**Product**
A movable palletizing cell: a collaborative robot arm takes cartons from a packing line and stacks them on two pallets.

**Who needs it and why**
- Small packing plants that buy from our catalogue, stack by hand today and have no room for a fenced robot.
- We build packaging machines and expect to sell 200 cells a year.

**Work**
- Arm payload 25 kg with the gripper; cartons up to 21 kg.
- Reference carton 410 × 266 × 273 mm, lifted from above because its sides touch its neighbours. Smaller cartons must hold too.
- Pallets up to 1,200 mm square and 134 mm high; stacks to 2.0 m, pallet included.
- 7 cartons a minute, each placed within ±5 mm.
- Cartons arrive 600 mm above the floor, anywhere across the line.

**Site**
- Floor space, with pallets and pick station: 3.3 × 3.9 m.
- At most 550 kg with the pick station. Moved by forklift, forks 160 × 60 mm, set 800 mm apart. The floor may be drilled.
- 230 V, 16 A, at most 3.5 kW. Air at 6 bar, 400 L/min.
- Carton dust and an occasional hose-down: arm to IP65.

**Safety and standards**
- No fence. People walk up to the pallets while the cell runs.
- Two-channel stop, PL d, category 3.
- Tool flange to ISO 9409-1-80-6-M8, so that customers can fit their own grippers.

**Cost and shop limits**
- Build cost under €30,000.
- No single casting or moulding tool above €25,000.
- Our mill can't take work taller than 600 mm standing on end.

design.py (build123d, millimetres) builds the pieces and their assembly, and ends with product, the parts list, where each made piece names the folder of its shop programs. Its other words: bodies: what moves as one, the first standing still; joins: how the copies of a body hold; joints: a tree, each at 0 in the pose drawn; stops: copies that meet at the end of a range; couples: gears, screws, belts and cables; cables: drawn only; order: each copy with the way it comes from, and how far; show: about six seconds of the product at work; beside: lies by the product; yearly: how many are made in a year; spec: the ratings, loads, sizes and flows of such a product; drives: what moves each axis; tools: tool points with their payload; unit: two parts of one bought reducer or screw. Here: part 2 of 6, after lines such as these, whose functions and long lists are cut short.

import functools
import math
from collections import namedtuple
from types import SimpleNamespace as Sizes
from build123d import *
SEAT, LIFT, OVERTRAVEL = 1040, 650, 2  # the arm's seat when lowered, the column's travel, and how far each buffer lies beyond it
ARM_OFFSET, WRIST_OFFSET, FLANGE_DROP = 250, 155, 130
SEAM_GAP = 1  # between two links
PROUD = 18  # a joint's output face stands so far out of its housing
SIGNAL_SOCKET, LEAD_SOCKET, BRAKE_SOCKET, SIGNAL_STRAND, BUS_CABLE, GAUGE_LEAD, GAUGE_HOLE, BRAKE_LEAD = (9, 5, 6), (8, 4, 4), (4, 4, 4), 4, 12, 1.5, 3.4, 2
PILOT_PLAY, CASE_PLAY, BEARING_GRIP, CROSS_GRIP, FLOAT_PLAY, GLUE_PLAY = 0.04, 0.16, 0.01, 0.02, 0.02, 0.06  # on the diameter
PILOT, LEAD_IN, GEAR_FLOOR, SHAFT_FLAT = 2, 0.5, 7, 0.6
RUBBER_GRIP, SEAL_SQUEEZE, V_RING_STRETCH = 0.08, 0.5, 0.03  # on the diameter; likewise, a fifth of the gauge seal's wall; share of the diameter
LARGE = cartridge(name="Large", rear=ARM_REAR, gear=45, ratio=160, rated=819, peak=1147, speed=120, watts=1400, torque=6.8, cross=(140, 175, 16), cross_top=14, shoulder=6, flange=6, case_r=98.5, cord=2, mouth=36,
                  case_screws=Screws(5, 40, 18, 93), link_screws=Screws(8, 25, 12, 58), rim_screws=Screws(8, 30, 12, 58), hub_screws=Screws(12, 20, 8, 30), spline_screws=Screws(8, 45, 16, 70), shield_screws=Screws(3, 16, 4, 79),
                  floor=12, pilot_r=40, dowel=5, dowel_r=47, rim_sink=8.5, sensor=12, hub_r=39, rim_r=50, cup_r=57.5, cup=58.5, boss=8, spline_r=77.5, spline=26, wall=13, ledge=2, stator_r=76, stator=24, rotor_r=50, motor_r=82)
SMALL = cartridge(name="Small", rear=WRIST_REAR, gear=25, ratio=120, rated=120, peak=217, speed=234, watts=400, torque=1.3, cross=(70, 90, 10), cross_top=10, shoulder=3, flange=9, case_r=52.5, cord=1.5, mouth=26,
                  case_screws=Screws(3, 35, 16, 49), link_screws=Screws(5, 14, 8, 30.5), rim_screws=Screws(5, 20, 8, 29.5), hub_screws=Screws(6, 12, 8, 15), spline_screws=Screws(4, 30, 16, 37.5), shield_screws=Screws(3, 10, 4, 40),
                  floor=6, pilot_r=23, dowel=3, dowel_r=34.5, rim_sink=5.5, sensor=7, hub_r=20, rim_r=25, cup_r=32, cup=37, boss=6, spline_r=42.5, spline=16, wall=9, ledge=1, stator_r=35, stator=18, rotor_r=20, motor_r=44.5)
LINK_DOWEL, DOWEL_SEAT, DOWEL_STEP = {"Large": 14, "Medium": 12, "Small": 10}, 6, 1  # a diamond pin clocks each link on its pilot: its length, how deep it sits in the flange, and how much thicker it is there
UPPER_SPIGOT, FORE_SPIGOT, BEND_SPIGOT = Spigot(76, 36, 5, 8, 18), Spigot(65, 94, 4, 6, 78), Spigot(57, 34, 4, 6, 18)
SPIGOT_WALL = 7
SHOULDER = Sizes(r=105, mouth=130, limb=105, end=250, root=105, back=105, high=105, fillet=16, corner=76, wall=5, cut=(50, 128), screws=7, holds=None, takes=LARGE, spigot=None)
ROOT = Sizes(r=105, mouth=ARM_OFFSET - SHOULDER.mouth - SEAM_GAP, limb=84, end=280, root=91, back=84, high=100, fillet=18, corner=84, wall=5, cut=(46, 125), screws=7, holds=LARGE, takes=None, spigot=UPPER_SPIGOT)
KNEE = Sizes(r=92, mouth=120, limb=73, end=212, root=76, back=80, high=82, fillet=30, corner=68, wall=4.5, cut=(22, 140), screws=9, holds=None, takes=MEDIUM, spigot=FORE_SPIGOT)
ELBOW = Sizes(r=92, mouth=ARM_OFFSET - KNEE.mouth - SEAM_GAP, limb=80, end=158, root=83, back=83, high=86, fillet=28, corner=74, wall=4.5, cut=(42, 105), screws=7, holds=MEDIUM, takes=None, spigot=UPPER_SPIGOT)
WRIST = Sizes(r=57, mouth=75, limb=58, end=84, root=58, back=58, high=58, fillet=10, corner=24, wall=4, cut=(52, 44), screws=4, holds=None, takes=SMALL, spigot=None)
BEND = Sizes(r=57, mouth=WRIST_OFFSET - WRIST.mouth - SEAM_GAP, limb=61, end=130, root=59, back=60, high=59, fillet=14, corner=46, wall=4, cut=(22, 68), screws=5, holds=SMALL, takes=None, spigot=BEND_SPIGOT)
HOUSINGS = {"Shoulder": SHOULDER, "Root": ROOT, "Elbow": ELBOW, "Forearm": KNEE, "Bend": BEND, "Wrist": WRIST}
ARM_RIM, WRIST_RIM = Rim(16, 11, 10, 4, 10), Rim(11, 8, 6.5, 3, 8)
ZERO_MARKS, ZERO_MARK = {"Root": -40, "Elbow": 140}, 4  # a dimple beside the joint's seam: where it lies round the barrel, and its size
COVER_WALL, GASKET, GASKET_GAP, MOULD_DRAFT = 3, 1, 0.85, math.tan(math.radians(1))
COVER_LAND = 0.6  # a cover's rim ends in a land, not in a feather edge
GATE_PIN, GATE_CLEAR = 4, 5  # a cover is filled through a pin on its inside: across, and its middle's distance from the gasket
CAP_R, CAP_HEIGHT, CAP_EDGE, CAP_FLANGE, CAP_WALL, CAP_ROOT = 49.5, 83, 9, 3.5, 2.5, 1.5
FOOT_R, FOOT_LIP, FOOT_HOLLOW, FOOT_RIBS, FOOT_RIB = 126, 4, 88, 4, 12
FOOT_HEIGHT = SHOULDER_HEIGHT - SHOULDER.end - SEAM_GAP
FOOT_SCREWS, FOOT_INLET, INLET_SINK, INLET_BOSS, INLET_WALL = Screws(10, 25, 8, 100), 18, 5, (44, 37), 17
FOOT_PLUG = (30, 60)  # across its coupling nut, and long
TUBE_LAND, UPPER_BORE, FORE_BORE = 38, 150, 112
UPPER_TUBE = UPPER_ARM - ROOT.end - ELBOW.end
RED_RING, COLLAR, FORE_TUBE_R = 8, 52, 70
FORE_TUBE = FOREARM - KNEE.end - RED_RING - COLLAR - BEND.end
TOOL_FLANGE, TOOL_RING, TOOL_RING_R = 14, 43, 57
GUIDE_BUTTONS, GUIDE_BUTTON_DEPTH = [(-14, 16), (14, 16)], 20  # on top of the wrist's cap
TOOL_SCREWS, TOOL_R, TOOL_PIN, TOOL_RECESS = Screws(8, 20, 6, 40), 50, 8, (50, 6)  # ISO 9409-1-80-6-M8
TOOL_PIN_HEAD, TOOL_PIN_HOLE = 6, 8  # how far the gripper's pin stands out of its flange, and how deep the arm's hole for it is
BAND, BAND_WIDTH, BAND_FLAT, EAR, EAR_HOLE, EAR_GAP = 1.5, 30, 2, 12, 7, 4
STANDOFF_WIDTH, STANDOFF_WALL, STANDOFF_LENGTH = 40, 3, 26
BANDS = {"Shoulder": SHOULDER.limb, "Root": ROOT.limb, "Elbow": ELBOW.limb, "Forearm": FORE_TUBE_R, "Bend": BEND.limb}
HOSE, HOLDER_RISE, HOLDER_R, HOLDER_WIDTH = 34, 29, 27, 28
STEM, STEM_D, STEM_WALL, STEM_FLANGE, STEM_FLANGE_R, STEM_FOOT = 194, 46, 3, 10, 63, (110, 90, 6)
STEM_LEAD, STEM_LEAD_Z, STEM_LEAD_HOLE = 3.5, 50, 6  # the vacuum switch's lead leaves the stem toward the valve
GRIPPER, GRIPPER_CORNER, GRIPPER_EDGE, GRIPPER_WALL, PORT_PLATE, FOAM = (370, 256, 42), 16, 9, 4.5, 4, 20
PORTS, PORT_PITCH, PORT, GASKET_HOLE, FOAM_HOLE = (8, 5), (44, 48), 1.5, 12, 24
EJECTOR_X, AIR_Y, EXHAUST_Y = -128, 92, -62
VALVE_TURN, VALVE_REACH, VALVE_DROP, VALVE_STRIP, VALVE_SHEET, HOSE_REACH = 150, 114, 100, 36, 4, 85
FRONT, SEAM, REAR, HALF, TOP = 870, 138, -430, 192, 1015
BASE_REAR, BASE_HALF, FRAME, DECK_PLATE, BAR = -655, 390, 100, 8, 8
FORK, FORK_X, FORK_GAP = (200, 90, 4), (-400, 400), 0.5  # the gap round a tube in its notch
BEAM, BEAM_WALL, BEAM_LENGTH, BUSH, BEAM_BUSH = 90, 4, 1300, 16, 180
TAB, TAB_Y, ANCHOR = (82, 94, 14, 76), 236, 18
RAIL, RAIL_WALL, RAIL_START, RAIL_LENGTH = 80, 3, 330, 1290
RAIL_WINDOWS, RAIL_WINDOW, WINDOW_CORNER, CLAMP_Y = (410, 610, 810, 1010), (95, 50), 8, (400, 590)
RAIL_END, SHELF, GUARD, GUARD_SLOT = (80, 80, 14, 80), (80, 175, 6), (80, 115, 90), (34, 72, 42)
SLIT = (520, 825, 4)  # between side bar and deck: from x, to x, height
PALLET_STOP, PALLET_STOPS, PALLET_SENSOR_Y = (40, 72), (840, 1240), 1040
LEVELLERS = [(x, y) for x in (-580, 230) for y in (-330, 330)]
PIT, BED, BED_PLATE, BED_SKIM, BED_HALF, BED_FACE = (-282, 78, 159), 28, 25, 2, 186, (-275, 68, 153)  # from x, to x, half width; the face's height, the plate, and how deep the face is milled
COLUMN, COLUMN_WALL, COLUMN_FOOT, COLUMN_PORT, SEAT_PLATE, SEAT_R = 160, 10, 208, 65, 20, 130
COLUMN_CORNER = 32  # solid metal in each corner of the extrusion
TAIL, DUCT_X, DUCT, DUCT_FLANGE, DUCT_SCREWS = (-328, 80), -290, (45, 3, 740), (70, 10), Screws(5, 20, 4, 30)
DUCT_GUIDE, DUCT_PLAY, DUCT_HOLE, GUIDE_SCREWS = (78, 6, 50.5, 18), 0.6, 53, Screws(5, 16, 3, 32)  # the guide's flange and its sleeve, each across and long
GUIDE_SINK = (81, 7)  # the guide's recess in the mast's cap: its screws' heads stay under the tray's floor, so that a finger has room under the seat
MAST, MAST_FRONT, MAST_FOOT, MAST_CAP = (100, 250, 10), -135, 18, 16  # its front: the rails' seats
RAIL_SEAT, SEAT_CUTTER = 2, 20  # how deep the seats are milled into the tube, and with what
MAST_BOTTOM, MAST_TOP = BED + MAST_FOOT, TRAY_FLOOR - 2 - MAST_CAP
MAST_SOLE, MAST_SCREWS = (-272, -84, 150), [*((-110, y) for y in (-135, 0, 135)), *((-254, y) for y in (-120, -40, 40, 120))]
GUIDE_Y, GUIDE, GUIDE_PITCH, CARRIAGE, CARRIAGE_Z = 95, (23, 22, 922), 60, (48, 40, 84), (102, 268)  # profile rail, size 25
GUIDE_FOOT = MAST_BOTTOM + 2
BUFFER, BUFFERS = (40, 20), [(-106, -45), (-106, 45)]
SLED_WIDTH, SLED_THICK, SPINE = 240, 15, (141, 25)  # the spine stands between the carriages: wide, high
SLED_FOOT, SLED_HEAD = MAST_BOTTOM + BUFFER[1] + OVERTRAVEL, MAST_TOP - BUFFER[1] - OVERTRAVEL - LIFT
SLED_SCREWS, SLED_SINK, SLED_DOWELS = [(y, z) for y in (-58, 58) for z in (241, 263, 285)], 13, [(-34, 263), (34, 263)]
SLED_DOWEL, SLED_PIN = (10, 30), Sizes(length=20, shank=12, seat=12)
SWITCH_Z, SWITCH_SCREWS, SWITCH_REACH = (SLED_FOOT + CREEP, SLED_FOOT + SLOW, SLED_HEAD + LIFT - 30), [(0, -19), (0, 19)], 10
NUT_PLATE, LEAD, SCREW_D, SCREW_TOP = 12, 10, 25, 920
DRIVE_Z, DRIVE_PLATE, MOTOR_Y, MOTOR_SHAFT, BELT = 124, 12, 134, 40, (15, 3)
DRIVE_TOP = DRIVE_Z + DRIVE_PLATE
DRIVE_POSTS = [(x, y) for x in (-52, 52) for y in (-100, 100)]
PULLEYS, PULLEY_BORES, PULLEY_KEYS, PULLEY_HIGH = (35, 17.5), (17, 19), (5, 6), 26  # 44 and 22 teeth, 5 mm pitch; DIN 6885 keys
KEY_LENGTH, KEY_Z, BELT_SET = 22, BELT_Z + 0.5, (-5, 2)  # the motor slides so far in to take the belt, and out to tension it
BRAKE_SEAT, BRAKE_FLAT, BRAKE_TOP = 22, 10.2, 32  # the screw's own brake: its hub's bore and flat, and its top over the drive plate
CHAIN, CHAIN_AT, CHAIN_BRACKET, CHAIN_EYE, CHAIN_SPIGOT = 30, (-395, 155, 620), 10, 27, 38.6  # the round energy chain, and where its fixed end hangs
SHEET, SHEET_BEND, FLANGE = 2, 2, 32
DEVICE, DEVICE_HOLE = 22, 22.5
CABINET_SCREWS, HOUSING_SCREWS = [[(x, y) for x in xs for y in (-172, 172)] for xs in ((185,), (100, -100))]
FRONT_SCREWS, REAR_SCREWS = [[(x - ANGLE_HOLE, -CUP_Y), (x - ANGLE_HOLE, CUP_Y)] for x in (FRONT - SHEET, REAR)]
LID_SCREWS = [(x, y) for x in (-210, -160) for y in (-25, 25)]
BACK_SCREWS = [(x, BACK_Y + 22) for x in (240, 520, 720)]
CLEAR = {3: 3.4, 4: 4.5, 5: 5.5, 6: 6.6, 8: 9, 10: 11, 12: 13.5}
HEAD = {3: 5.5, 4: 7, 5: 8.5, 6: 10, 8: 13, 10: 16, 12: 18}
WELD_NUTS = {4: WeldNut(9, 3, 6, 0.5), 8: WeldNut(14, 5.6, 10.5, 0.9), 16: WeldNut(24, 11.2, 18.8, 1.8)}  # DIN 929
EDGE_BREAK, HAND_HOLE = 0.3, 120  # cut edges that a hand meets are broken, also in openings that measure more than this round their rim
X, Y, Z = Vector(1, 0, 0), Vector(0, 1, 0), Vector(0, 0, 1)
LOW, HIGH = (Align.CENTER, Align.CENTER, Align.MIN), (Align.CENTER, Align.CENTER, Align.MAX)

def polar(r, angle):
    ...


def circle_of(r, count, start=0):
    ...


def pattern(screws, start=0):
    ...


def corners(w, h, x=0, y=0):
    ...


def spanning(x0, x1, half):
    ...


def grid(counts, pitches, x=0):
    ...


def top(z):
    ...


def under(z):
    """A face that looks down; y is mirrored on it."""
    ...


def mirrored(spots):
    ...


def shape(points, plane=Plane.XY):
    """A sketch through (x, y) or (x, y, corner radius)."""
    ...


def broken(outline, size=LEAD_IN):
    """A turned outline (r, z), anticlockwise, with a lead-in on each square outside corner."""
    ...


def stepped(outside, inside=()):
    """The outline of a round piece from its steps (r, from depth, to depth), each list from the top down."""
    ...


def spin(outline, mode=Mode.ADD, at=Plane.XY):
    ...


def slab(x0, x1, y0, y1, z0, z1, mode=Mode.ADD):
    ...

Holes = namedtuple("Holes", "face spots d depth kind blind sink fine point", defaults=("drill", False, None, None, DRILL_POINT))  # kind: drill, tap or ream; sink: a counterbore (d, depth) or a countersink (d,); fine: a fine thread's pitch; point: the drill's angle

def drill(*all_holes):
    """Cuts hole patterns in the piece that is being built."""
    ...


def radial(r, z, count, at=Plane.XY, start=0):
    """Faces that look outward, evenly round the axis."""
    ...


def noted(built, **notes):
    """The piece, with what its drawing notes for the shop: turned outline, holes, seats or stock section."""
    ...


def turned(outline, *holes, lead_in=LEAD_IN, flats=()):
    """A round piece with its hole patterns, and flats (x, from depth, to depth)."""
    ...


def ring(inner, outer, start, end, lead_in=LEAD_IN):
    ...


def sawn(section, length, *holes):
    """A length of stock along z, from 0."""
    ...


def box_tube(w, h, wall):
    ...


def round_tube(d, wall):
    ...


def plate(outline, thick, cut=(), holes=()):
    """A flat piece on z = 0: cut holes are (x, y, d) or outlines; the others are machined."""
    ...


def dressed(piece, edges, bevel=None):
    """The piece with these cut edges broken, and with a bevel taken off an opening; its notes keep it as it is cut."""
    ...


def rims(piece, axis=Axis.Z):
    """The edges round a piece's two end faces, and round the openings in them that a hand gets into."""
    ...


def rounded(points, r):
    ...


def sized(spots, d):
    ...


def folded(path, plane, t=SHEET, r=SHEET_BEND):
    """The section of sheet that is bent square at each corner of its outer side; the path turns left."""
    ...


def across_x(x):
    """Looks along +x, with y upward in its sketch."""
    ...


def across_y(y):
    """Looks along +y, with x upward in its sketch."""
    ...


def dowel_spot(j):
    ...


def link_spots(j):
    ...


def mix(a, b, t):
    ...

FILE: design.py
def flow(rows):
    """A smooth body, steered by oval sections (inner x, y, outer x, y, half height); its two halves meet at z = 0."""
    spans = len(rows) - 3
    thirds = [(rows[1], mix(rows[1], rows[2], 1 / 2)), *((mix(rows[k], rows[k + 1], 1 / 3), mix(rows[k], rows[k + 1], 2 / 3)) for k in range(2, spans)), (mix(rows[-3], rows[-2], 1 / 2), rows[-2])]
    knots = [rows[0], *(mix(a[1], b[0], 1 / 2) for a, b in zip(thirds, thirds[1:])), rows[-1]]
    half = lambda r, side: [(r[0], r[1], 0), (r[0], r[1], 2 * side * r[4]), (r[2], r[3], 2 * side * r[4]), (r[2], r[3], 0)]
    skin = [Face.make_bezier_surface([half(r, side) for r in (knots[k], *thirds[k], knots[k + 1])], [[3, 1, 1, 3]] * 4) for k in range(spans) for side in (1, -1)]
    ends = [Face(Wire([Edge.make_bezier(*half(r, side), weights=[3, 1, 1, 3]) for side in (1, -1)])) for r in (rows[0], rows[-1])]
    return Solid(Shell(skin + ends))


def skin(h, wall=0):
    """A housing's outer body or, with a wall, the room in it."""
    r, limb, root, back, high, c = (size - wall for size in (h.r, h.limb, h.root, h.back, h.high, h.corner))
    f, mouth, end = h.fillet + wall, h.mouth - wall, h.end - wall
    neck, waist = (mouth + root + f) / 2, (end + r + f) / 2
    return flow([(mouth, r, mouth, -r, r), (neck, r, neck - 4, -r, r), (root + f, r, 0.65 * root, -r, r), (root + 0.55 * f, r, c - back, -r, r), (root + 0.22 * f, r + 0.22 * f, 0.12 * c - back, 0.12 * c - r, r),
                 (root, r + 0.55 * f, -back, c - r, r), (root, r + f, -back, 0.6 * r, (r + high) / 2), ((root + limb) / 2, waist, -(back + limb) / 2, waist - 18, (high + limb) / 2), (limb, end, -limb, end, limb)])


def rim_of(h):
    return ARM_RIM if h.r > 60 else WRIST_RIM


def cover_plane(h):
    """Looks out of the housing; its x runs toward the limb."""
    a, b = Vector(h.cut[0], -h.r), Vector(-h.back, h.cut[1])
    return Plane((a + b) / 2, x_dir=b - a, z_dir=Z.cross(b - a))


def beyond(h, start, end=400):
    """All that lies between two levels over the cover's plane."""
    return Solid.make_box(800, 800, end - start, Plane((-400, -400, start))).moved(cover_plane(h).location)


@functools.cache
def rim_edge(name):
    h = HOUSINGS[name]
    cut = (skin(h) & beyond(h, 0)).faces().filter_by(GeomType.PLANE).sort_by(SortBy.AREA)[-1]
    edge = cut.outer_wire().moved(cover_plane(h).location.inverse())
    points = [edge.position_at(k / 168) for k in range(168)]
    points = points if points[0].cross(points[1]).Z > 0 else points[::-1]
    first = max(range(168), key=lambda k: points[k].X - 9 * abs(points[k].Y))
    return points[first:] + points[:first]


def rim_line(name, inset, count):
    """Points at even steps inside the cover's edge, on its plane, from the limb's end of the oval."""
    edge, picks = rim_edge(name), [round(168 * k / count) for k in range(count)]
    return [tuple(edge[k] + Z.cross(edge[(k + 1) % 168] - edge[k - 1]).normalized() * inset)[:2] for k in picks]


def oval(name, inset):
    return Face(Wire([Edge.make_spline(rim_line(name, inset, 28), periodic=True)]))


def cover_spots(name):
    h = HOUSINGS[name]
    if h is WRIST:
        return [(round(x, 1), round(y, 1)) for k, (x, y) in enumerate(rim_line(name, 5.5, 56)) if k in (4, 13, 43, 52)]
    return [(round(x, 1), round(y, 1)) for x, y in rim_line(name, rim_of(h).inset, h.screws)]


def window(name, start, end):
    """The opening in the rim; the wrist's is the bore for its cartridge."""
    h = HOUSINGS[name]
    if h is WRIST:
        return Solid.make_cylinder(SMALL.motor_r + 1.5, CAP_HEIGHT + 60, across_y(-CAP_HEIGHT))
    return Solid.extrude(oval(name, rim_of(h).width).moved(cover_plane(h).location * Pos(0, 0, start)), cover_plane(h).z_dir * (end - start))


Seat = namedtuple("Seat", "face kind r start end")  # a machined round face: a "bore" or "boss" between two depths, or a "back" face behind a bore


def holding_mouth(face, j, recess=True):
    """Seats and holes for a cartridge."""
    sunk = (j.flange_end - PROUD) * recess
    seats = [Seat(face, "bore", j.case_r + 0.5, 0, sunk)] * recess + [Seat(face, "bore", j.outer_r, sunk, j.mouth if recess else 18)]
    return seats, [Holes(face.offset(-sunk), pattern(j.case_screws), j.case_screws.d, j.case_screws.length - j.flange_end + j.clamp_top + 1, "tap", True)]


def taking_mouth(face, j):
    """Seats and holes for an output flange, with a back face for the screws' heads."""
    sunk, screws = PROUD - SEAM_GAP, j.link_screws
    seats = [Seat(face, "bore", j.case_r + 1, 0, sunk), Seat(face, "bore", j.pilot_r, sunk, sunk + j.floor), Seat(face, "back", screws.r + HEAD[screws.d] / 2 + 1, sunk + j.floor, sunk + j.floor + 3)]
    return seats, [Holes(face.offset(-sunk), link_spots(j), CLEAR[screws.d], j.floor), Holes(face.offset(-sunk), mirrored(dowel_spot(j)), j.dowel, j.floor + 1.6, "ream")]


def features(name):
    """A housing's machined seats and holes, at the barrel's mouth, the limb's end and the rim."""
    h = HOUSINGS[name]
    seats, holes = holding_mouth(across_x(h.mouth), h.holds) if h.holds else taking_mouth(across_x(h.mouth), h.takes)
    if h is BEND:
        seats[-1] = seats[-1]._replace(end=SMALL.shield_end - PROUD + 2)  # on through the rim, to clear the motor
    if h.spigot:
        s = h.spigot
        more = [Seat(across_y(h.end + s.length), "boss", s.r - GLUE_PLAY / 2, 0, s.length)], [Holes(face, [(0, 0)], s.screw, SPIGOT_WALL + 0.5, "tap") for face in radial(s.r, s.at, s.count, across_y(h.end), 180 / s.count)]
    else:
        more = holding_mouth(across_y(h.end), h.takes, recess=h is SHOULDER)
    if name in ZERO_MARKS:
        holes.append(Holes(radial(h.r + 0.3, -ZERO_MARK, 1, across_x(h.mouth), ZERO_MARKS[name])[0], [(0, 0)], ZERO_MARK, 1.3, blind=True, point=118))
    rim = rim_of(h)
    return seats + more[0], holes + more[1] + [Holes(cover_plane(h), cover_spots(name), rim.screw, rim.length - COVER_WALL, "tap", True)]


def revolved(points, at):
    return Solid.revolve(Face(Wire.make_polygon([(r, 0, z) for r, z in points])), 360, Axis.Z).moved(at.location)


def collar(face, bore, outside, depth):
    """The thick ring behind a mouth; it runs out into the wall."""
    return revolved([(0, 1), (0, -depth), (bore, -depth), (outside, -depth - min(outside - bore, 9)), (outside, 1)], face)


@functools.cache
def room(name):
    """The hollow in a housing, without its mouths and its window."""
    h = HOUSINGS[name]
    j, middle = h.holds or h.takes, h.wall / 2
    rings = [collar(across_x(h.mouth), j.outer_r + 4, h.r - middle, j.mouth) if h.holds else collar(across_x(h.mouth), j.case_r - 8, h.r - middle, PROUD - SEAM_GAP + j.floor + 1.5)]
    rings.append(collar(across_y(h.end), h.spigot.r - SPIGOT_WALL, h.limb - middle, 8) if h.spigot else collar(across_y(h.end), j.outer_r + 4, h.limb - middle, j.mouth if h is SHOULDER else 18))
    return skin(h, h.wall).cut(beyond(h, -rim_of(h).thick - 3 * (h is WRIST)), *rings).solids().sort_by(SortBy.VOLUME)[-1]


def seat_tool(seat):
    """What a seat takes out of the casting, with its lead-in."""
    c, r, a, b = LEAD_IN, seat.r, -seat.start, -seat.end
    if seat.kind == "boss":
        return revolved([(r - c, a), (r, a - c), (r, b), (r + 25, b), (r + 25, a)], seat.face)
    return revolved([(0, a), (0, b), (r, b), *([(r, a)] if seat.kind == "back" else [(r, a - c), (r + c, a)])], seat.face)


def make_housing(name):
    """A cored casting that bends from a joint's barrel into a limb, open at the outer corner."""
    h, (seats, holes) = HOUSINGS[name], features(name)
    with BuildPart() as part:
        add(skin(h), clean=False)
        add(beyond(h, 0), mode=Mode.SUBTRACT, clean=False)
        if h.spigot:
            add(Solid.make_cylinder(h.spigot.r + 1, h.spigot.length, across_y(h.end)), clean=False)
            add(Solid.make_cylinder(h.spigot.r - SPIGOT_WALL - 0.2, h.spigot.length + 12, across_y(h.end - 12)), mode=Mode.SUBTRACT, clean=False)
        add(room(name), mode=Mode.SUBTRACT, clean=False)
        add(window(name, -rim_of(h).thick - 1, 1), mode=Mode.SUBTRACT, clean=False)
        for seat in seats:
            add(seat_tool(seat), mode=Mode.SUBTRACT, clean=False)
        if h is WRIST:  # its end stands proud of the tool ring, where the hand guides the arm
            add(revolved([(h.limb - EDGE_BREAK - 1, 1), (h.limb + 1, -EDGE_BREAK - 1), (h.limb + 1, 1)], across_y(h.end)), mode=Mode.SUBTRACT, clean=False)
        drill(*holes)
    return noted(part, seats=seats, holes=holes)


def dome(name, wall=0, start=0):
    """What the cover's plane cuts off a housing's body, from a level up; z = 0 on the gasket."""
    h = HOUSINGS[name]
    return (skin(h, wall) & beyond(h, GASKET_GAP + start)).solid().moved(cover_plane(h).offset(GASKET_GAP).location.inverse())


def cover_outside(name):
    r, shell = (HEAD[rim_of(HOUSINGS[name]).screw] + 1) / 2, dome(name, start=COVER_LAND)
    land = Solid.extrude(shell.faces().filter_by(GeomType.PLANE)[0], -Z * COVER_LAND)
    return shell.fuse(land).cut(*(Solid.make_cone(r, r + 60 * MOULD_DRAFT, 60, Plane((*spot, COVER_WALL))) for spot in cover_spots(name)))


def gate_spot(name):
    """Over the housing's window, where the dome is lowest."""
    return round(rim_line(name, rim_of(HOUSINGS[name]).width + GATE_CLEAR, 1)[0][0]), 0


def cover_inside(name):
    """The hollow, with the gate's pin and a boss round each screw that runs into the wall; and the screws' holes."""
    h, spots = HOUSINGS[name], cover_spots(name)
    screw = rim_of(h).screw
    boss = lambda spot, edge, z: Pos(0, 0, z) * SlotCenterPoint(edge, spot, HEAD[screw] + 5 + 2 * z * MOULD_DRAFT, mode=Mode.PRIVATE).wire()
    bosses = [Solid.make_loft([boss(spot, edge, z) for z in (-1, 60)], True) for spot, edge in zip(spots, rim_line(name, 0, h.screws))]
    pin = Solid.make_cone(GATE_PIN / 2, GATE_PIN / 2 + 30 * MOULD_DRAFT, 30, Plane((*gate_spot(name), 0)))
    return dome(name, COVER_WALL).cut(*bosses, pin), [Solid.make_cylinder(CLEAR[screw] / 2, COVER_WALL, Plane((*spot, 0))) for spot in spots]


def make_cover(name):
    """The oval corner of a housing: a moulded shell with sunk screws round its rim."""
    outside, (hollow, holes) = cover_outside(name), cover_inside(name)
    with BuildPart() as part:
        add(outside, clean=False)
        add([hollow, *holes], mode=Mode.SUBTRACT, clean=False)
    return part.part


CAP_TOP = Plane((0, -CAP_HEIGHT, 0), x_dir=-Z, z_dir=-Y)


def cap_hood(wall=0):
    """The wrist cap's round hood, with its draft, from the flange up."""
    r, high, deep = CAP_R - wall, CAP_HEIGHT - wall, 60
    side = shape([(0, deep), (0, -high), (r - (high + deep) * MOULD_DRAFT, -high, CAP_EDGE - wall), (r, deep)])
    return Solid.revolve(side.face(), 360, Axis.Y) & beyond(WRIST, GASKET_GAP)


def cap_outside():
    """The hood runs into the flange with a radius."""
    body = (cap_hood() + (skin(WRIST) & beyond(WRIST, GASKET_GAP, GASKET_GAP + CAP_FLANGE))).solid()
    hood = body.faces().filter_by(GeomType.CONE)[0]
    return body.fillet(CAP_ROOT, [edge for edge in hood.edges() if edge.geom_type not in (GeomType.CIRCLE, GeomType.LINE)])


def make_wrist_cap():
    """A slanted flange with a round hood over the last joint's boards; the holes for its screws and for the guiding buttons are drilled after moulding."""
    outside, hollow = cap_outside(), cap_hood(CAP_WALL)
    holes = [Holes(cover_plane(WRIST).offset(GASKET_GAP + CAP_FLANGE + 9), cover_spots("Wrist"), CLEAR[3], CAP_FLANGE + 9, sink=(6, CAP_FLANGE + 9 - COVER_WALL)), Holes(CAP_TOP, GUIDE_BUTTONS, 12.2, CAP_WALL)]
    with BuildPart() as part:
        add(outside, clean=False)
        add(hollow, mode=Mode.SUBTRACT, clean=False)
        drill(*holes)
    return noted(part, holes=holes)


def make_gasket(name):
    """Cut from rubber sheet, and squeezed 15% under its cover."""
    h = HOUSINGS[name]
    rim, face = rim_of(h), cover_plane(h)
    if h is WRIST:
        r, x = SMALL.motor_r + 2.5, -face.origin.X / face.x_dir.X
        opening = Face(Wire([Edge.make_ellipse(r / abs(face.x_dir.X), r)])).moved(Pos(x, 0))
    else:
        opening = oval(name, rim.width)
    return plate(oval(name, 0.8) - opening, GASKET, sized(cover_spots(name), CLEAR[rim.screw]))


def foot_flare():
    """The foot's outside, up from its sole."""
    r, lip = SHOULDER.r, FOOT_LIP
    with BuildSketch(Plane.XZ) as sketch:
        with BuildLine():
            Polyline((r, FOOT_HEIGHT), (0, FOOT_HEIGHT), (0, 0), (FOOT_R, 0), (FOOT_R - 0.2, lip))
            RadiusArc((FOOT_R - 0.2, lip), (r + 4, 32), 40)
            Line((r + 4, 32), (r, FOOT_HEIGHT))
        make_face()
    return sketch.sketch


def foot_ribs():
    """Four ribs that taper up the flare, and the boss for the connector."""
    wedge = lambda *rows: Solid.make_loft([Wire.make_polygon([(x, y, z) for x, y in ((FOOT_HOLLOW + 8, -root), (r, -tip), (r, tip), (FOOT_HOLLOW + 8, root))]) for z, r, root, tip in rows], True)
    rib, (wide, high) = wedge((1, FOOT_R - 1.5, FOOT_RIB, 0.6 * FOOT_RIB), (FOOT_HEIGHT - 16, SHOULDER.r + 0.5, FOOT_RIB / 4, FOOT_RIB / 8)), INLET_BOSS
    boss = wedge((1, FOOT_R - 2.5, wide / 2, wide / 2), (high, FOOT_R - 3.5, wide / 2 - 1, wide / 2 - 1))
    return [rib.moved(Rot(0, 0, 45 + 360 * k / FOOT_RIBS)) for k in range(FOOT_RIBS)] + [boss.moved(Rot(0, 0, 180))]


def foot_hollow(start=0):
    ceiling = FOOT_HEIGHT - PROUD + SEAM_GAP - LARGE.floor - 1.5
    return [(0, start), (FOOT_HOLLOW - start / 25, start), (FOOT_HOLLOW - ceiling / 25, ceiling, 8), (0, ceiling)]


def inlet_pocket(start=0):
    """The room behind the connector's boss."""
    wide, high = INLET_BOSS
    return extrude(shape(rounded(spanning(INLET_WALL - FOOT_R, 10 - FOOT_HOLLOW, wide / 2 - 7), 2), top(start)), high - 5 - start, dir=Z, mode=Mode.PRIVATE)


def make_foot():
    """Flared and ribbed; it takes the first joint's output, and the cable comes in at its back."""
    seats, holes = taking_mouth(top(FOOT_HEIGHT), LARGE)
    holes += [Holes(under(0), pattern(FOOT_SCREWS, 22.5), FOOT_SCREWS.d, 18.5, "tap", True), Holes(under(0), [(FOOT_SCREWS.r + 5, 0)], 8, 10, "ream", True),
              Holes(Plane((-FOOT_R, 0, FOOT_INLET), z_dir=-X), [(0, 0)], 25, INLET_WALL, "tap", sink=(31, INLET_SINK), fine=1.5)]
    with BuildPart() as part:
        revolve(foot_flare(), Axis.Z)
        add(foot_ribs())
        revolve(shape(foot_hollow(), Plane.XZ), Axis.Z, mode=Mode.SUBTRACT)
        add(inlet_pocket(), mode=Mode.SUBTRACT)
        for seat in seats:
            add(seat_tool(seat._replace(end=seat.end - 1.5) if seat.kind == "back" else seat), mode=Mode.SUBTRACT)
        drill(*holes)
    return noted(part, seats=seats, holes=holes)


def make_foot_connector():
    """M25 x 1.5 at both ends: into the foot, and for the plug's coupling nut."""
    return turned(stepped([(12.5, -22, -12), (14, -12, 0), (12.5, 0, 14)], [(8.5, -22, 14)]))


def make_foot_plug():
    """The arm's cable ends in it; z = 0 on the foot's spot face."""
    d, length = FOOT_PLUG
    return turned(stepped([(9, -12 - length, -length), (13, -length, -32), (d / 2, -32, -12)], [(BUS_CABLE / 2 + 0.1, -12 - length, -22), (12.5, -22, -12)]))


# ================================================================== tubes, rings and tool flange
def tube_holes(r, depth, spigot):
    """Countersunk under a band."""
    return [Holes(face, [(0, 0)], CLEAR[spigot.screw], r - spigot.r + 1, sink=(2.24 * spigot.screw + 0.8,)) for face in radial(r, -depth, spigot.count, start=180 / spigot.count)]


def make_upper_tube():
    """Slightly tapered, with a straight land for a band at each end."""
    s, end = UPPER_SPIGOT, UPPER_TUBE
    outline = stepped([(ELBOW.limb, 0, TUBE_LAND), (ROOT.limb, end - TUBE_LAND, end)], [(s.r, 0, s.length + 1), (UPPER_BORE / 2, s.length + 1, end - s.length - 1), (s.r, end - s.length - 1, end)])
    return turned(outline, *tube_holes(ELBOW.limb, s.at, s), *tube_holes(ROOT.limb, end - s.at, s))


def make_forearm_tube():
    small, big, end = BEND_SPIGOT, FORE_SPIGOT, FORE_TUBE
    outline = stepped([(BEND.limb, 0, TUBE_LAND), (FORE_TUBE_R, end - TUBE_LAND, end)], [(small.r, 0, small.length + 1), (FORE_BORE / 2, small.length + 1, end - 150), (big.r, end - TUBE_LAND, end)])
    return turned(outline, *tube_holes(BEND.limb, small.at, small), *tube_holes(FORE_TUBE_R, end - big.at + RED_RING + COLLAR, big))


def make_red_ring():
    return ring(FORE_SPIGOT.r + 0.05, KNEE.limb + 0.5, 0, RED_RING)


def make_collar():
    return turned(stepped([(KNEE.limb - 1, 0, 4), (KNEE.limb, COLLAR - 4, COLLAR)], [(FORE_SPIGOT.r + 0.05, 0, COLLAR)]))


def tool_ring_floor():
    return FLANGE_DROP - TOOL_FLANGE - SMALL.flange_end - WRIST.end


def make_tool_ring():
    """The bright ring under the wrist: it shrouds the last joint's bearing."""
    screws, floor = SMALL.case_screws, tool_ring_floor()
    outline = stepped([(TOOL_RING_R, -TOOL_RING, 0)], [(SMALL.case_r + 0.5, -TOOL_RING, -floor), (SMALL.outer_r, -floor, 0)])
    return turned(outline, Holes(under(0), pattern(screws), CLEAR[screws.d], floor))


def make_guide_button():
    """Flat, for a 12 mm hole."""
    return turned(stepped([(7, -1.2, 0), (6, 0, 12), (5, 12, GUIDE_BUTTON_DEPTH)]), lead_in=0.4)


def make_tool_flange():
    """z = 0 on the last joint's output. ISO 9409-1-80-6-M8, with its 50 H7 recess."""
    link, (recess, deep) = SMALL.link_screws, TOOL_RECESS
    return turned(stepped([(TOOL_R, -TOOL_FLANGE, 0)], [(recess / 2, -TOOL_FLANGE, deep - TOOL_FLANGE), (SMALL.pilot_r, deep - TOOL_FLANGE, 0)]),
                  Holes(top(TOOL_FLANGE), link_spots(SMALL), CLEAR[link.d], TOOL_FLANGE, sink=(HEAD[link.d] + 0.5, TOOL_FLANGE - SMALL.floor)),
                  Holes(top(TOOL_FLANGE), pattern(TOOL_SCREWS, 30), TOOL_SCREWS.d, TOOL_FLANGE, "tap"), Holes(top(TOOL_FLANGE), [(TOOL_SCREWS.r, 0)], TOOL_PIN, TOOL_PIN_HOLE, "ream", True), Holes(under(0), mirrored(dowel_spot(SMALL)), SMALL.dowel, 4.5, "ream", True))


# ================================================================== bands and hose holders
def ear_root(r):
    """The centre of the bend between a band and its ear."""
    y = EAR_GAP / 2 + 2 * BAND
    return math.sqrt((r + 2 * BAND) ** 2 + BAND_FLAT ** 2 - y * y), y

def make_band(r):
    """Half a clamp band, with an ear at each end and a hole at its crown for the holder's key."""
    (x, y), t = ear_root(r), BAND
    out = Vector(polar(1, math.degrees(math.atan2(y, x) + math.atan2(BAND_FLAT, r + 2 * t))))
    with BuildPart() as part:
        with BuildSketch():
            with BuildLine():
                Polyline((x, y - t), (x + EAR, y - t), (x + EAR, y - 2 * t), (x, y - 2 * t))
                for skin_r, bend_r in ((r, 2 * t), (r + t, t)):
                    RadiusArc((x, y - bend_r), Vector(x, y) - out * bend_r, bend_r)
                    Line(Vector(x, y) - out * bend_r, out * skin_r)
                    RadiusArc(out * skin_r, (0, skin_r), -skin_r)
                Line((0, r), (0, r + t))
            make_face()
            mirror(about=Plane.YZ)
        extrude(amount=BAND_WIDTH / 2, both=True)
        drill(Holes(across_y(y - t), [(0, side * (x + EAR_HOLE)) for side in (-1, 1)], CLEAR[4], t), Holes(across_y(r + t), [(0, 0)], 7, t + 0.5))
    band = noted(part, thick=t)
    tips = band.edges().filter_by(Axis.Z).filter_by(lambda edge: abs(edge.center().X) > x + EAR - 0.1)
    return dressed(band, rims(band) + tips) if r == BANDS["Shoulder"] else band  # the largest is too limp to be tumbled


def make_standoff(high):
    spots = [(STANDOFF_LENGTH / 2, x) for x in (-11, 0, 11)]
    return sawn(box_tube(STANDOFF_WIDTH, high, STANDOFF_WALL), STANDOFF_LENGTH, Holes(across_y(high / 2), spots, CLEAR[5], STANDOFF_WALL), Holes(Plane.XZ.offset(high / 2), [(0, STANDOFF_LENGTH / 2)], 7, STANDOFF_WALL))


HOLDER_THREAD = Holes(under(0), [(0, 0)], 5, 9.5)


def make_hose_holder():
    """The hose lies along x, over its foot at z = 0."""
    with BuildPart() as part:
        with BuildSketch(Plane.YZ):
            with Locations((0, HOLDER_RISE)):
                Circle(HOLDER_R)
                Rectangle(2 * HOLDER_R + 6, 14)
            Rectangle(STANDOFF_WIDTH + 4, HOLDER_RISE, align=(Align.CENTER, Align.MIN))
            with Locations((0, HOLDER_RISE)):
                Circle(HOSE / 2 + 1, mode=Mode.SUBTRACT)
        extrude(amount=HOLDER_WIDTH / 2, both=True)
        drill(HOLDER_THREAD)
    return part.part


# ================================================================== gripper
STEM_SCREWS = corners(88, 58)
RIM_SCREWS, INNER_SCREWS, RIM_BOSS = [(x, y) for x in (-175, -66, 66, 175) for y in (-118, 118)], [(-66, 0), (66, 0)], 13.5
PLATE_SCREWS = RIM_SCREWS + INNER_SCREWS
PLATE_POSTS, POST_ROOT = grid((3, 2), (2 * PORT_PITCH[0], 2 * PORT_PITCH[1])), 3  # they stand between the ports, and hold roof and port plate apart against the vacuum
VALVE_SCREWS = [(40, -7), (40, 7)]
VALVE_THREADS = Holes(Plane((0, 0, 0), x_dir=Z, z_dir=-X), [(10, 0), (30, 0)], 4, 9)
EJECTOR_THREADS = Holes(top(0), [(0, AIR_Y)], 12, 18), Holes(top(0), [(0, EXHAUST_Y)], 16, 20)


def make_stem_flange():
    """z = 0 on the tool flange; its spigot centres in the flange's recess."""
    recess, deep = TOOL_RECESS
    outline = stepped([((recess - PILOT_PLAY) / 2, 1 - deep, 0), (STEM_FLANGE_R, 0, STEM_FLANGE)], [(STEM_D / 2 - STEM_WALL, 1 - deep, STEM_FLANGE)])
    return turned(outline, Holes(top(0), pattern(TOOL_SCREWS, 30), CLEAR[8], STEM_FLANGE), Holes(top(0), [(TOOL_SCREWS.r, 0)], TOOL_PIN + DOWEL_STEP, DOWEL_SEAT, "ream", True), Holes(top(0), [(-x, y) for x, y in VALVE_SCREWS], 4, STEM_FLANGE, "tap"))


STEM_LEAD_FACE = radial(STEM_D / 2, STEM_LEAD_Z, 1, start=VALVE_TURN)[0]


def make_stem():
    return sawn(round_tube(STEM_D, STEM_WALL), STEM, Holes(STEM_LEAD_FACE, [(0, 0)], STEM_LEAD_HOLE, STEM_WALL + 1))


def make_stem_foot():
    """A driver reaches each screw of the flange and of the valve's bracket through a hole in it."""
    keys = sized(pattern(TOOL_SCREWS, VALVE_TURN + 30), 10) + sized([tuple(Vector(spot).rotate(Axis.Z, VALVE_TURN))[:2] for spot in VALVE_SCREWS], 6)
    return plate(rounded(corners(*STEM_FOOT[:2]), 6), STEM_FOOT[2], [*sized(STEM_SCREWS, CLEAR[6]), (0, 0, 14), *keys])


def gripper_shell(extra=0):
    """The gripper's open box as it is cast, with its top at z = 0."""
    (length, width, high), wall = GRIPPER, GRIPPER_WALL
    with BuildPart() as part:
        with BuildSketch(top(-high - extra)):
            RectangleRounded(length, width, GRIPPER_CORNER)
        extrude(amount=high + extra, taper=1.5)
        fillet(part.edges().group_by(Axis.Z)[-1], GRIPPER_EDGE)
        with BuildSketch(top(-high - extra)):
            RectangleRounded(length - 2 * wall, width - 2 * wall, GRIPPER_CORNER - wall)
        extrude(amount=high + extra - wall, taper=1.5, mode=Mode.SUBTRACT)
        fillet(part.faces().filter_by(Plane.XY).sort_by(Axis.Z)[-2].edges(), GRIPPER_EDGE - wall)
        with BuildSketch(under(1 - wall)):  # the rim's bosses run square into the walls, so the core has no feather edges
            for x, y in RIM_SCREWS:
                SlotCenterPoint((x, math.copysign(width / 2, y)), (x, y), RIM_BOSS)
                if abs(x) > length / 2 - GRIPPER_CORNER:
                    SlotCenterPoint((math.copysign(length / 2, x), y), (x, y), RIM_BOSS)
            RectangleRounded(length - 2 * (wall - 1), width - 2 * (wall - 1), GRIPPER_CORNER - (wall - 1), mode=Mode.INTERSECT)
        extrude(amount=high + extra - wall + 1, taper=1)
        for spots, deep, r in ((INNER_SCREWS + PLATE_POSTS, high + extra, 6), (STEM_SCREWS, 18, 7)):
            with Locations([(x, y, -deep) for x, y in spots]):
                Cone(r, r + 0.6 if deep > 20 else r + 0.4, deep - wall + 1, align=LOW)
        ceiling = part.faces().filter_by_position(Axis.Z, -wall - 0.1, 0.1 - wall).sort_by(SortBy.AREA)[-1]
        fillet([edge for wire in ceiling.inner_wires() for edge in wire.edges()], POST_ROOT)
    return part.part


def make_gripper_body():
    """The vacuum chamber."""
    holes = (Holes(under(-GRIPPER[2]), PLATE_SCREWS, 4, 10, "tap", True), Holes(top(0), STEM_SCREWS, 6, 12, "tap", True), Holes(top(0), [(EJECTOR_X, AIR_Y)], 12.5, GRIPPER_WALL),
             Holes(top(0), [(EJECTOR_X, EXHAUST_Y)], 16.5, GRIPPER_WALL), Holes(top(0), [(0, 0)], 5, GRIPPER_WALL, "tap"))
    with BuildPart() as part:
        add(gripper_shell())
        chamfer(part.faces().filter_by(Plane.XY).group_by(Axis.Z)[0].sort_by(SortBy.AREA)[-1].outer_wire().edges(), EDGE_BREAK)
        drill(*holes)
    return noted(part, holes=holes)


def port_spots():
    return [spot for spot in grid(PORTS, PORT_PITCH) if spot not in PLATE_SCREWS]


def make_port_plate():
    blank = plate(rounded(corners(*GRIPPER[:2]), GRIPPER_CORNER), PORT_PLATE, holes=[Holes(under(0), port_spots(), PORT, PORT_PLATE), Holes(under(0), PLATE_SCREWS, CLEAR[4], PORT_PLATE, sink=(9.2,))])
    return dressed(blank, rims(blank))


def make_gripper_gasket():
    """Seals the chamber's rim and each screw, squeezed 15%."""
    return plate(rounded(corners(GRIPPER[0] - 1, GRIPPER[1] - 1), GRIPPER_CORNER), GASKET, sized(port_spots(), GASKET_HOLE) + sized(PLATE_SCREWS, CLEAR[4]))


def make_foam_pad():
    return plate(rounded(corners(GRIPPER[0] - 4, GRIPPER[1] - 4), GRIPPER_CORNER), FOAM, sized(grid(PORTS, PORT_PITCH), FOAM_HOLE))


def make_ejector():
    """Air runs from the inlet to the exhaust and draws through the port underneath."""
    with BuildPart() as part:
        slab(-20, 20, EXHAUST_Y - 18, AIR_Y + 14, -28, 0)
        drill(*EJECTOR_THREADS, Holes(under(-28), [(0, 0)], 14, 12), Holes(Plane((0, AIR_Y, -16), z_dir=Y), [(0, 0)], 6, AIR_Y - EXHAUST_Y))
    return part.part


def make_air_fitting():
    return turned(stepped([(6.5, -26, -20), (8.5, -20, 0), (6, 0, 14)], [(4.2, -26, 14)]))


def make_vacuum_switch():
    """Sits on the chamber inside the stem."""
    return turned(stepped([(6, -26, 0), (2.5, 0, 5)]))


def make_silencer():
    with BuildPart() as part:
        slab(-32, 62, -30, 30, 0, 17)
        Cylinder(8, 14, align=HIGH)
        slab(-8, 62, -22, 22, 4, 13, Mode.SUBTRACT)
        drill(Holes(under(-14), [(0, 0)], 11, 20))
    return part.part


def make_valve_bracket():
    """Hangs from the stem's flange along +x; the hose ends in its shelf."""
    w, t = VALVE_STRIP / 2, VALVE_SHEET
    with BuildPart() as part:
        extrude(folded([(VALVE_REACH, -VALVE_DROP), (VALVE_REACH, 0), (32, 0)], Plane.XZ, t, t), w, both=True)
        with BuildSketch(top(-t)):
            with Locations((31, -w), (31, w)):
                Rectangle(30, 10)
        extrude(amount=t, mode=Mode.SUBTRACT)
        drill(Holes(top(0), VALVE_SCREWS, CLEAR[4], t), Holes(top(0), [(HOSE_REACH, 0)], DEVICE_HOLE, t), Holes(across_x(VALVE_REACH), [(VALVE_DROP - z, 0) for z in (10, 30)], CLEAR[4], t))
    return noted(part, thick=t)


def make_valve():
    with BuildPart() as part:
        slab(0, 34, -15, 15, 0, 40)
        slab(8, 30, -11, 11, 40, 46)
        drill(VALVE_THREADS)
    return part.part


def make_hose_end():
    return turned(stepped([(HOSE / 2 + 3, -16, 0), (DEVICE / 2, 0, 10)], [(HOSE / 2 + 0.5, -16, -4), (8, -4, 10)]))


# ================================================================== base and pallet locators
def holding(thick, spots, under_zero=0):
    """Holes for the screws that hold a steel plate down on the mill."""
    return Holes(top(thick), spots, 9, thick + under_zero)


def make_deck():
    face = top(DECK_PLATE)
    holes = [Holes(face, CABINET_SCREWS + HOUSING_SCREWS + FRONT_SCREWS + REAR_SCREWS + BACK_SCREWS, 6, DECK_PLATE, "tap")]
    blank = plate(rounded(corners(FRONT - BASE_REAR, 2 * BASE_HALF, (FRONT + BASE_REAR) / 2), 2), DECK_PLATE, [rounded(spanning(*PIT), 4), *sized(LEVELLERS, WELD_NUTS[16].hole)], holes)
    levellers = blank.faces().sort_by(Axis.Z)[-1].edges().filter_by(GeomType.CIRCLE).filter_by(lambda edge: abs(2 * edge.radius - WELD_NUTS[16].hole) < 0.01)
    return dressed(blank, rims(blank) + levellers)


def make_lift_bed():
    """The pit's floor. Once the base is welded, one face is milled in it for the mast and the screw's posts."""
    face, thick = top(BED_PLATE - BED_SKIM), BED_PLATE - BED_SKIM
    blank = plate(rounded(spanning(*PIT[:2], BED_HALF), 2), BED_PLATE)
    holes = [holding(BED_PLATE, grid((3, 2), (120, 2 * BED_HALF - 27), sum(PIT[:2]) / 2)), Holes(face, MAST_SCREWS, 12, thick, "tap"), Holes(face, DRIVE_POSTS, 8, thick, "tap")]
    with BuildPart() as part:
        add(blank)
        extrude(shape(rounded(spanning(*BED_FACE), SEAT_CUTTER / 2), face), BED_SKIM, dir=Z, mode=Mode.SUBTRACT)
        drill(*holes)
    return noted(part, flat=blank.notes.flat, thick=BED_PLATE, holes=holes)


def make_pit_wall():
    """Joins the lift's bed to the deck, between two cross bars."""
    return sawn({"type": "rect", "w": BAR, "h": FRAME - BED - BED_SKIM}, PIT[1] - PIT[0])


def make_side_bar():
    """On edge, notched for the two fork tubes, and with a slit under the deck."""
    w, h = FORK[0] + 2 * FORK_GAP, FORK[1] + FORK_GAP
    notches = [p for x0, x1, deep in (SLIT, *((x - w / 2, x + w / 2, h) for x in FORK_X[::-1])) for p in ((x1, FRAME), (x1, FRAME - deep, 1), (x0, FRAME - deep, 1), (x0, FRAME))]
    blank = plate([(BASE_REAR, 0), (FRONT, 0), (FRONT, FRAME), *notches, (BASE_REAR, FRAME)], BAR)
    return dressed(blank, rims(blank))


def make_cross_bar():
    return sawn({"type": "rect", "w": BAR, "h": FRAME}, 2 * (BASE_HALF - BAR))


def make_fork_tube():
    tube = sawn(box_tube(*FORK), 2 * BASE_HALF)
    return dressed(tube, rims(tube))


def make_rear_beam():
    """The locator rails slide in it; z runs along it, y is up."""
    face, middle = across_y(BEAM / 2), BEAM_LENGTH / 2
    beam = sawn(box_tube(BEAM, BEAM, BEAM_WALL), BEAM_LENGTH, Holes(face, [(middle + side * y, 0) for y in CLAMP_Y for side in (-1, 1)], WELD_NUTS[8].hole, BEAM_WALL), Holes(face, [(middle + side * BEAM_BUSH, 0) for side in (-1, 1)], BUSH, BEAM_WALL))
    return dressed(beam, rims(beam))


def anchor_angle(w, h, wall, length):
    return sawn({"type": "angle", "w": w, "h": h, "wall": wall}, length, Holes(across_y(wall), [(length / 2, w - 30)], ANCHOR, wall))


def make_floor_tab():
    return anchor_angle(*TAB)


def make_rail_end():
    return anchor_angle(*RAIL_END)


def shelf_spots():
    """Along the shelf from its inner end: the cable's hole, and the scanner's middle."""
    return 28, SHELF[1] - SHEET - 38


def make_locator_rail():
    """Carries the pallet's stops and sensor; windows and sensor's thread are on both flanks, so that one piece serves both sides."""
    holes = [Holes(across_y(RAIL / 2), [(RAIL_LENGTH - 50 + shelf_spots()[0], 0)], BUSH, RAIL_WALL), *(Holes(face, [(0, 0)], 18, RAIL_WALL, "tap", fine=1) for face in radial(RAIL / 2, PALLET_SENSOR_Y - RAIL_START, 2))]
    with BuildPart() as part:
        add(sawn(box_tube(RAIL, RAIL, RAIL_WALL), RAIL_LENGTH, *holes))
        with BuildSketch(across_x(0)):
            with Locations([(-z, 0) for z in RAIL_WINDOWS]):
                RectangleRounded(*RAIL_WINDOW, WINDOW_CORNER)
        extrude(amount=RAIL, both=True, mode=Mode.SUBTRACT)
    tube = noted(part, section=box_tube(RAIL, RAIL, RAIL_WALL), length=RAIL_LENGTH, holes=holes)
    flanks = tube.faces().filter_by(Axis.X)
    return dressed(tube, rims(tube) + [edge for face in flanks for wire in face.inner_wires() if wire.length > HAND_HOLE for edge in wire.edges()])


def make_pallet_stop():
    """Welded on the rail's flank; the pallet is pushed against two of them."""
    side, length = PALLET_STOP
    return sawn(box_tube(side, side, 3), length)


def make_pallet_sensor():
    """Screwed into the rail's flank up to its collar."""
    return turned(stepped([(9, -22, -4), (12, -4, 0), (9, 0, 18)]))


def make_scanner_shelf():
    cable, scanner = shelf_spots()
    return plate(rounded(corners(*SHELF[:2], 0, SHELF[1] / 2), 4), SHELF[2], [(0, cable, BUSH), *sized([(-22, scanner), (22, scanner)], CLEAR[6])])


SCANNER_THREADS = Holes(under(0), [(-22, 0), (22, 0)], 6, 12), *(Holes(face, [(0, 0)], 4, 9) for face in radial(GUARD[0] / 2 - SHEET, 16, 2))


def make_scanner():
    with BuildPart() as part:
        with BuildSketch():
            RectangleRounded(GUARD[0] - 2 * SHEET, 74, 8)
        extrude(amount=30)
        spin([(0, 30), (34, 30), (34, 36), (24, 42), (20, 54), (24, 68), (32, 76), (32, 84), (0, 84)])
        drill(*SCANNER_THREADS)
    return part.part


def make_guard_cheek():
    """One side of the scanner's guard, with its front at x = 0; the beam sweeps through the slot."""
    _, deep, high = GUARD
    low, upper, back = GUARD_SLOT
    outline = [(0, 0), (0, low), (-back, low, 3), (-back, upper, 3), (-4.2, upper), (-4.2, high), (18 - deep, high), (-deep, 0)]
    return plate(outline, SHEET, [rounded(corners(30, 36, -68, (low + upper) / 2), 3), (-SHEET - 38, 16, CLEAR[4])])


def make_guard_front():
    """Welded between the cheeks: a brake can't fold so deep a U."""
    return plate(corners(GUARD[0] - 2 * SHEET, GUARD_SLOT[0], 0, GUARD_SLOT[0] / 2), SHEET)


def make_guard_cap():
    """The guard's roof, with a lip over the scanner's window."""
    with BuildPart() as part:
        extrude(folded([(0, GUARD_SLOT[1] - GUARD[2]), (0, SHEET), (18 - GUARD[1], SHEET)], Plane.YZ), GUARD[0] / 2, both=True)
    return noted(part, thick=SHEET)


def make_cable_bush():
    """Rubber, pushed into its hole."""
    return turned(stepped([(BUSH / 2 + 2, -2, 0), ((BUSH + RUBBER_GRIP) / 2, 0, 8)], [(5, -2, 8)]))


def make_levelling_foot(r, high):
    """Set by the hexagon socket in its spindle's end, or by its flats."""
    with BuildPart() as part:
        spin(broken([(0, 0), (r, 0), (r, 10), (14, 21), (12, 21), (12, 30), (8, 30), (8, high), (0, high)], 1))
        with BuildSketch(top(high)):
            RegularPolygon(4, 6, major_radius=False)
        extrude(amount=-8, mode=Mode.SUBTRACT)
        for side in (-1, 1):
            slab(side * 11.5 - 2, side * 11.5 + 2, -12, 12, 22, 30, Mode.SUBTRACT)
    return part.part


# ================================================================== lift
MAST_X = MAST_FRONT + RAIL_SEAT - MAST[0] / 2
MAST_BACK, MAST_LAND = MAST_X - MAST[0] / 2, MAST_X + MAST[0] / 2
CAP_SCREWS = grid((3, 2), (30, MAST[1] - MAST[2]), MAST_X)
GUIDE_Z = [MAST_BOTTOM + 13 + k * GUIDE_PITCH for k in range(16)]
PORT_SPOTS = corners(2 * COLUMN_PORT, 2 * COLUMN_PORT)
NUT_SCREWS, SUPPORT_SCREWS, MOTOR_SCREWS = circle_of(25.5, 4, 45), circle_of(35, 4, 45), circle_of(45, 4, 45)
BLOCK_POSTS = [(x, y) for x in (-250, -160) for y in (-30, 30)]


def make_mast():
    """Both rails' seats, their shoulders and their threads are milled in one set-up once the foot is welded on."""
    length, half, shoulder = MAST_TOP - MAST_BOTTOM, MAST[0] / 2, GUIDE_Y - GUIDE[0] / 2
    land, back, levels = Plane.YZ.offset(half), Plane((-half, 0, 0), x_dir=-Y, z_dir=-X), [z - MAST_BOTTOM for z in SWITCH_Z]
    holes = [Holes(land.offset(-RAIL_SEAT), [(y, z - MAST_BOTTOM) for y in (-GUIDE_Y, GUIDE_Y) for z in GUIDE_Z], 6, MAST[2] - RAIL_SEAT, "tap"),
             Holes(land, [(y, level + z) for level in levels for y, z in SWITCH_SCREWS], 4, MAST[2], "tap"), Holes(land, [(0, level) for level in levels], 9, MAST[2]),
             Holes(back, [(0, level) for level in levels], BUSH, MAST[2]), Holes(top(length), [(x - MAST_X, y) for x, y in CAP_SCREWS], 6, 13, "tap", True)]
    with BuildPart() as part:
        add(sawn(box_tube(*MAST), length))
        with BuildSketch(land):
            with Locations((shoulder, 1)):
                Rectangle(MAST[1] / 2 - shoulder, length, align=(Align.MIN, Align.MIN))
            with Locations((shoulder, 1 + SEAT_CUTTER / 2)):
                Circle(SEAT_CUTTER / 2)
            mirror(about=Plane.YZ)
        extrude(amount=-RAIL_SEAT, mode=Mode.SUBTRACT)
        drill(*holes)
    return noted(part, section=box_tube(*MAST), length=length, holes=holes, shoulder=shoulder)


def make_mast_foot():
    """Its sole is faced square to the rails' seats after welding. The sled comes down on two buffers at its front edge."""
    return plate(rounded(spanning(*MAST_SOLE), 10), MAST_FOOT, holes=[holding(MAST_FOOT, grid((2, 3), (60, 90), MAST_X)), Holes(top(MAST_FOOT), MAST_SCREWS, CLEAR[12], MAST_FOOT), Holes(top(MAST_FOOT), BUFFERS, 8, MAST_FOOT, "tap")])


def duct_spots(screws, start):
    return [(DUCT_X + x, y) for x, y in pattern(screws, start)]


def make_mast_cap():
    """The buffers under its front edge stop the sled at the top; its tail carries the cable duct's guide."""
    w, tip, tail, face = MAST[1] / 2 + 7, BUFFERS[0][0] + BUFFER[0] / 2, GUIDE_SINK[0] / 2 + 4, top(MAST_CAP)
    side = [(DUCT_X - tail, -tail, 8), (MAST_BACK, -tail, 8), (MAST_BACK, -w, 8), (tip, -w, 8)]
    return plate(side + [(x, -y, r) for x, y, r in side[::-1]], MAST_CAP,
                 holes=[Holes(face, CAP_SCREWS, CLEAR[6], MAST_CAP, sink=(11, 7)), Holes(face, LID_SCREWS, 5, MAST_CAP, "tap"), Holes(face, BUFFERS, 8, MAST_CAP, "tap"),
                        Holes(face, [(DUCT_X, 0)], DUCT_HOLE, MAST_CAP, sink=GUIDE_SINK), Holes(top(MAST_CAP - GUIDE_SINK[1]), duct_spots(GUIDE_SCREWS, 0), 5, MAST_CAP - GUIDE_SINK[1], "tap")])


def make_buffer():
    """Rubber on a steel stud, M8."""
    return turned(stepped([(BUFFER[0] / 2, -BUFFER[1], 0), (4, 0, 13)]))


def make_lift_switch():
    """Senses the sled's spine across 3 mm; its lead leaves through the mast."""
    with BuildPart() as part:
        Box(20, 50, 8, align=LOW)
        Box(20, 24, SWITCH_REACH, align=LOW)
        drill(Holes(top(8), SWITCH_SCREWS, CLEAR[4], 8))
    return part.part


def chain_screw(face):
    """Goes through a wall into a chain end's spigot."""
    return Holes(face, [(0, 0)], CLEAR[4], 9)


CHAIN_THREAD = Holes(across_x(CHAIN_SPIGOT / 2), [(-CHAIN_BRACKET / 2, 0)], 4, 6)
CHAIN_EDGE = Plane((CHAIN_AT[0] - CHAIN_EYE, CHAIN_AT[1], CHAIN_BRACKET / 2), z_dir=-X)


def make_chain_end():
    """Holds the chain below z = 0, and clamps each line in it; its spigot goes up into the duct or the bracket."""
    return turned(stepped([(CHAIN_SPIGOT / 2, -14, 0), (DUCT[0] / 2, 0, 24)], [(13.5, -14, 12), (CHAIN / 2 + 0.5, 12, 24)]), CHAIN_THREAD)


def make_chain_bracket():
    """Welded on the mast's back."""
    (x, y, _), r = CHAIN_AT, CHAIN_EYE
    outline = [(MAST_BACK, 55), (MAST_BACK, 105), (-290, 105, 20), (-362, y + r, 20), (x - r, y + r, 12), (x - r, y - r, 12), (-380, y - r, 20), (-307, 55, 20)]
    return plate(outline, CHAIN_BRACKET, [(x, y, CHAIN_SPIGOT + 0.4)], [chain_screw(CHAIN_EDGE)])


def make_guide_rail():
    """Lies on the mast at x = 0, from z = 0 up."""
    w, high, length = GUIDE
    side = [(0, w / 2), (8, w / 2), (11, w / 2 - 3), (14, w / 2 - 3), (17, w / 2), (high, w / 2)]
    with BuildPart() as part:
        extrude(shape(mirrored(side) + side[::-1]), length)
        drill(Holes(Plane.YZ.offset(high), [(0, z - GUIDE_FOOT) for z in GUIDE_Z], 7, high, sink=(11, 9)))
    return part.part


CARRIAGE_THREADS = Holes(Plane.YZ.offset(CARRIAGE[1]), corners(35, 35), 6, 9)


def make_carriage():
    (w, high, length), r = CARRIAGE, GUIDE[0] / 2 + 0.05
    side = [(5, r), (8, r), (11, r - 3), (14, r - 3), (17, r), (GUIDE[1] + 0.05, r)]
    with BuildPart() as part:
        extrude(shape([(5, -w / 2), (high, -w / 2), (high, w / 2), (5, w / 2), *side, *mirrored(side)[::-1]]), length / 2, both=True)
        drill(CARRIAGE_THREADS)
    return part.part


def carriage_screws():
    return [p for y in (-GUIDE_Y, GUIDE_Y) for z in CARRIAGE_Z for p in corners(35, 35, y, z)]


def make_sled():
    """A steel tee that joins the four carriages to the column; x across, y up, z toward the column. The spine carries the arm's moment, and its ends meet the buffers.
    At 800 N m the column tilts 0.3 mrad, and each carriage bears 2.4 kN."""
    (wide, high), face, t = SPINE, top(SLED_THICK), SLED_THICK
    holes = [holding(t, corners(wide - 40, 100, 0, SLED_FOOT + 80), high), Holes(face, carriage_screws(), CLEAR[6], t, sink=(11, 7)),
             Holes(under(-high), mirrored(SLED_SCREWS), CLEAR[12], t + high, sink=(19, SLED_SINK)), Holes(face, SLED_DOWELS[:1], SLED_DOWEL[0], t + high, "ream"),
             Holes(face, SLED_DOWELS[1:], SLED_PIN.shank, SLED_PIN.seat, "ream", True)]
    with BuildPart() as part:
        slab(-SLED_WIDTH / 2, SLED_WIDTH / 2, SLED_FOOT, SLED_HEAD, 0, t)
        slab(-wide / 2, wide / 2, SLED_FOOT, SLED_HEAD, -high, 0)
        drill(*holes)
    return noted(part, holes=holes)


def make_column():
    """An extrusion with a groove down the middle of each side, and metal in its corners for the end screws and the sled's. Both ends are faced square to the sled's flank."""
    a, b, c = COLUMN / 2, COLUMN / 2 - COLUMN_WALL, COLUMN / 2 - COLUMN_CORNER
    round_all = lambda side: [tuple(round(v, 3) for v in Vector(p).rotate(Axis.Z, 90 * k))[:2] for k in range(4) for p in side]
    section = {"type": "polygon", "outline": round_all([(a, 5 - a), (a, -20), (a - 3, -18), (a - 3, 18), (a, 20), (a, a - 5)]), "holes": [round_all([(b, -c), (b, c), (c + 2, c), (c, c + 2)])]}
    length = SEAT - SEAT_PLATE - COLUMN_FOOT
    flank = Plane((-a, 0, -COLUMN_FOOT), x_dir=-Y, z_dir=-X)
    return sawn(section, length, Holes(top(length), PORT_SPOTS, 10, 24, "tap", True), Holes(under(0), PORT_SPOTS, 10, 20.5, "tap", True), Holes(flank, SLED_SCREWS, 12, COLUMN_CORNER, "tap"), Holes(flank, SLED_DOWELS, SLED_DOWEL[0], COLUMN_WALL, "ream"))


def make_nut_plate():
    """Faced on both sides. Its screws, and the drive plate's, are tightened with the nut run down, which centres the screw."""
    return plate(rounded(corners(COLUMN - 11, COLUMN - 11), 8), NUT_PLATE, [(0, 0, 41)], [Holes(top(NUT_PLATE), PORT_SPOTS, CLEAR[10], NUT_PLATE), Holes(top(NUT_PLATE), NUT_SCREWS, 6, NUT_PLATE, "tap")])


def make_ball_nut():
    return turned(stepped([(20, -55, 0), (31, 0, 10)], [(SCREW_D / 2 + 0.05, -55, 10)]), Holes(top(0), NUT_SCREWS, CLEAR[6], 10))


def key_seat(k):
    """x of the floor of a pulley's key in its shaft."""
    return 0.6 * PULLEY_KEYS[k] - PULLEY_BORES[k] / 2


def make_key(k):
    with BuildPart() as part:
        slab(key_seat(k) - PULLEY_KEYS[k], key_seat(k), -PULLEY_KEYS[k] / 2, PULLEY_KEYS[k] / 2, 0, KEY_LENGTH)
    return part.part


def keyed(steps, k, zero):
    """A shaft whose z = 0 lies at a height, with the seat for its pulley's key."""
    w = (PULLEY_KEYS[k] - 2 * BEARING_GRIP) / 2
    with BuildPart() as part:
        spin(broken(stepped([*steps, (PULLEY_BORES[k] / 2 - 0.01, steps[-1][2], zero - DRIVE_TOP + MOTOR_SHAFT)])))
        slab(-PULLEY_BORES[k], key_seat(k), -w, w, KEY_Z - zero - 0.1, KEY_Z - zero + KEY_LENGTH + 0.1, Mode.SUBTRACT)
    return part.part


def make_ball_screw():
    """z = 0 on its support bearing, which a lock nut draws against the brake's hub and the shoulder; that nut is drawn as part of the sleeve."""
    seat = DRIVE_TOP + 22
    with BuildPart() as part:
        add(keyed([(SCREW_D / 2, seat - SCREW_TOP, -8), (BRAKE_SEAT / 2 - 0.01, -8, 0), (10 + BEARING_GRIP / 2, 0, 36)], 0, seat))
        slab(BRAKE_FLAT - 0.01, SCREW_D, -SCREW_D, SCREW_D, 0, 8, Mode.SUBTRACT)
    return part.part
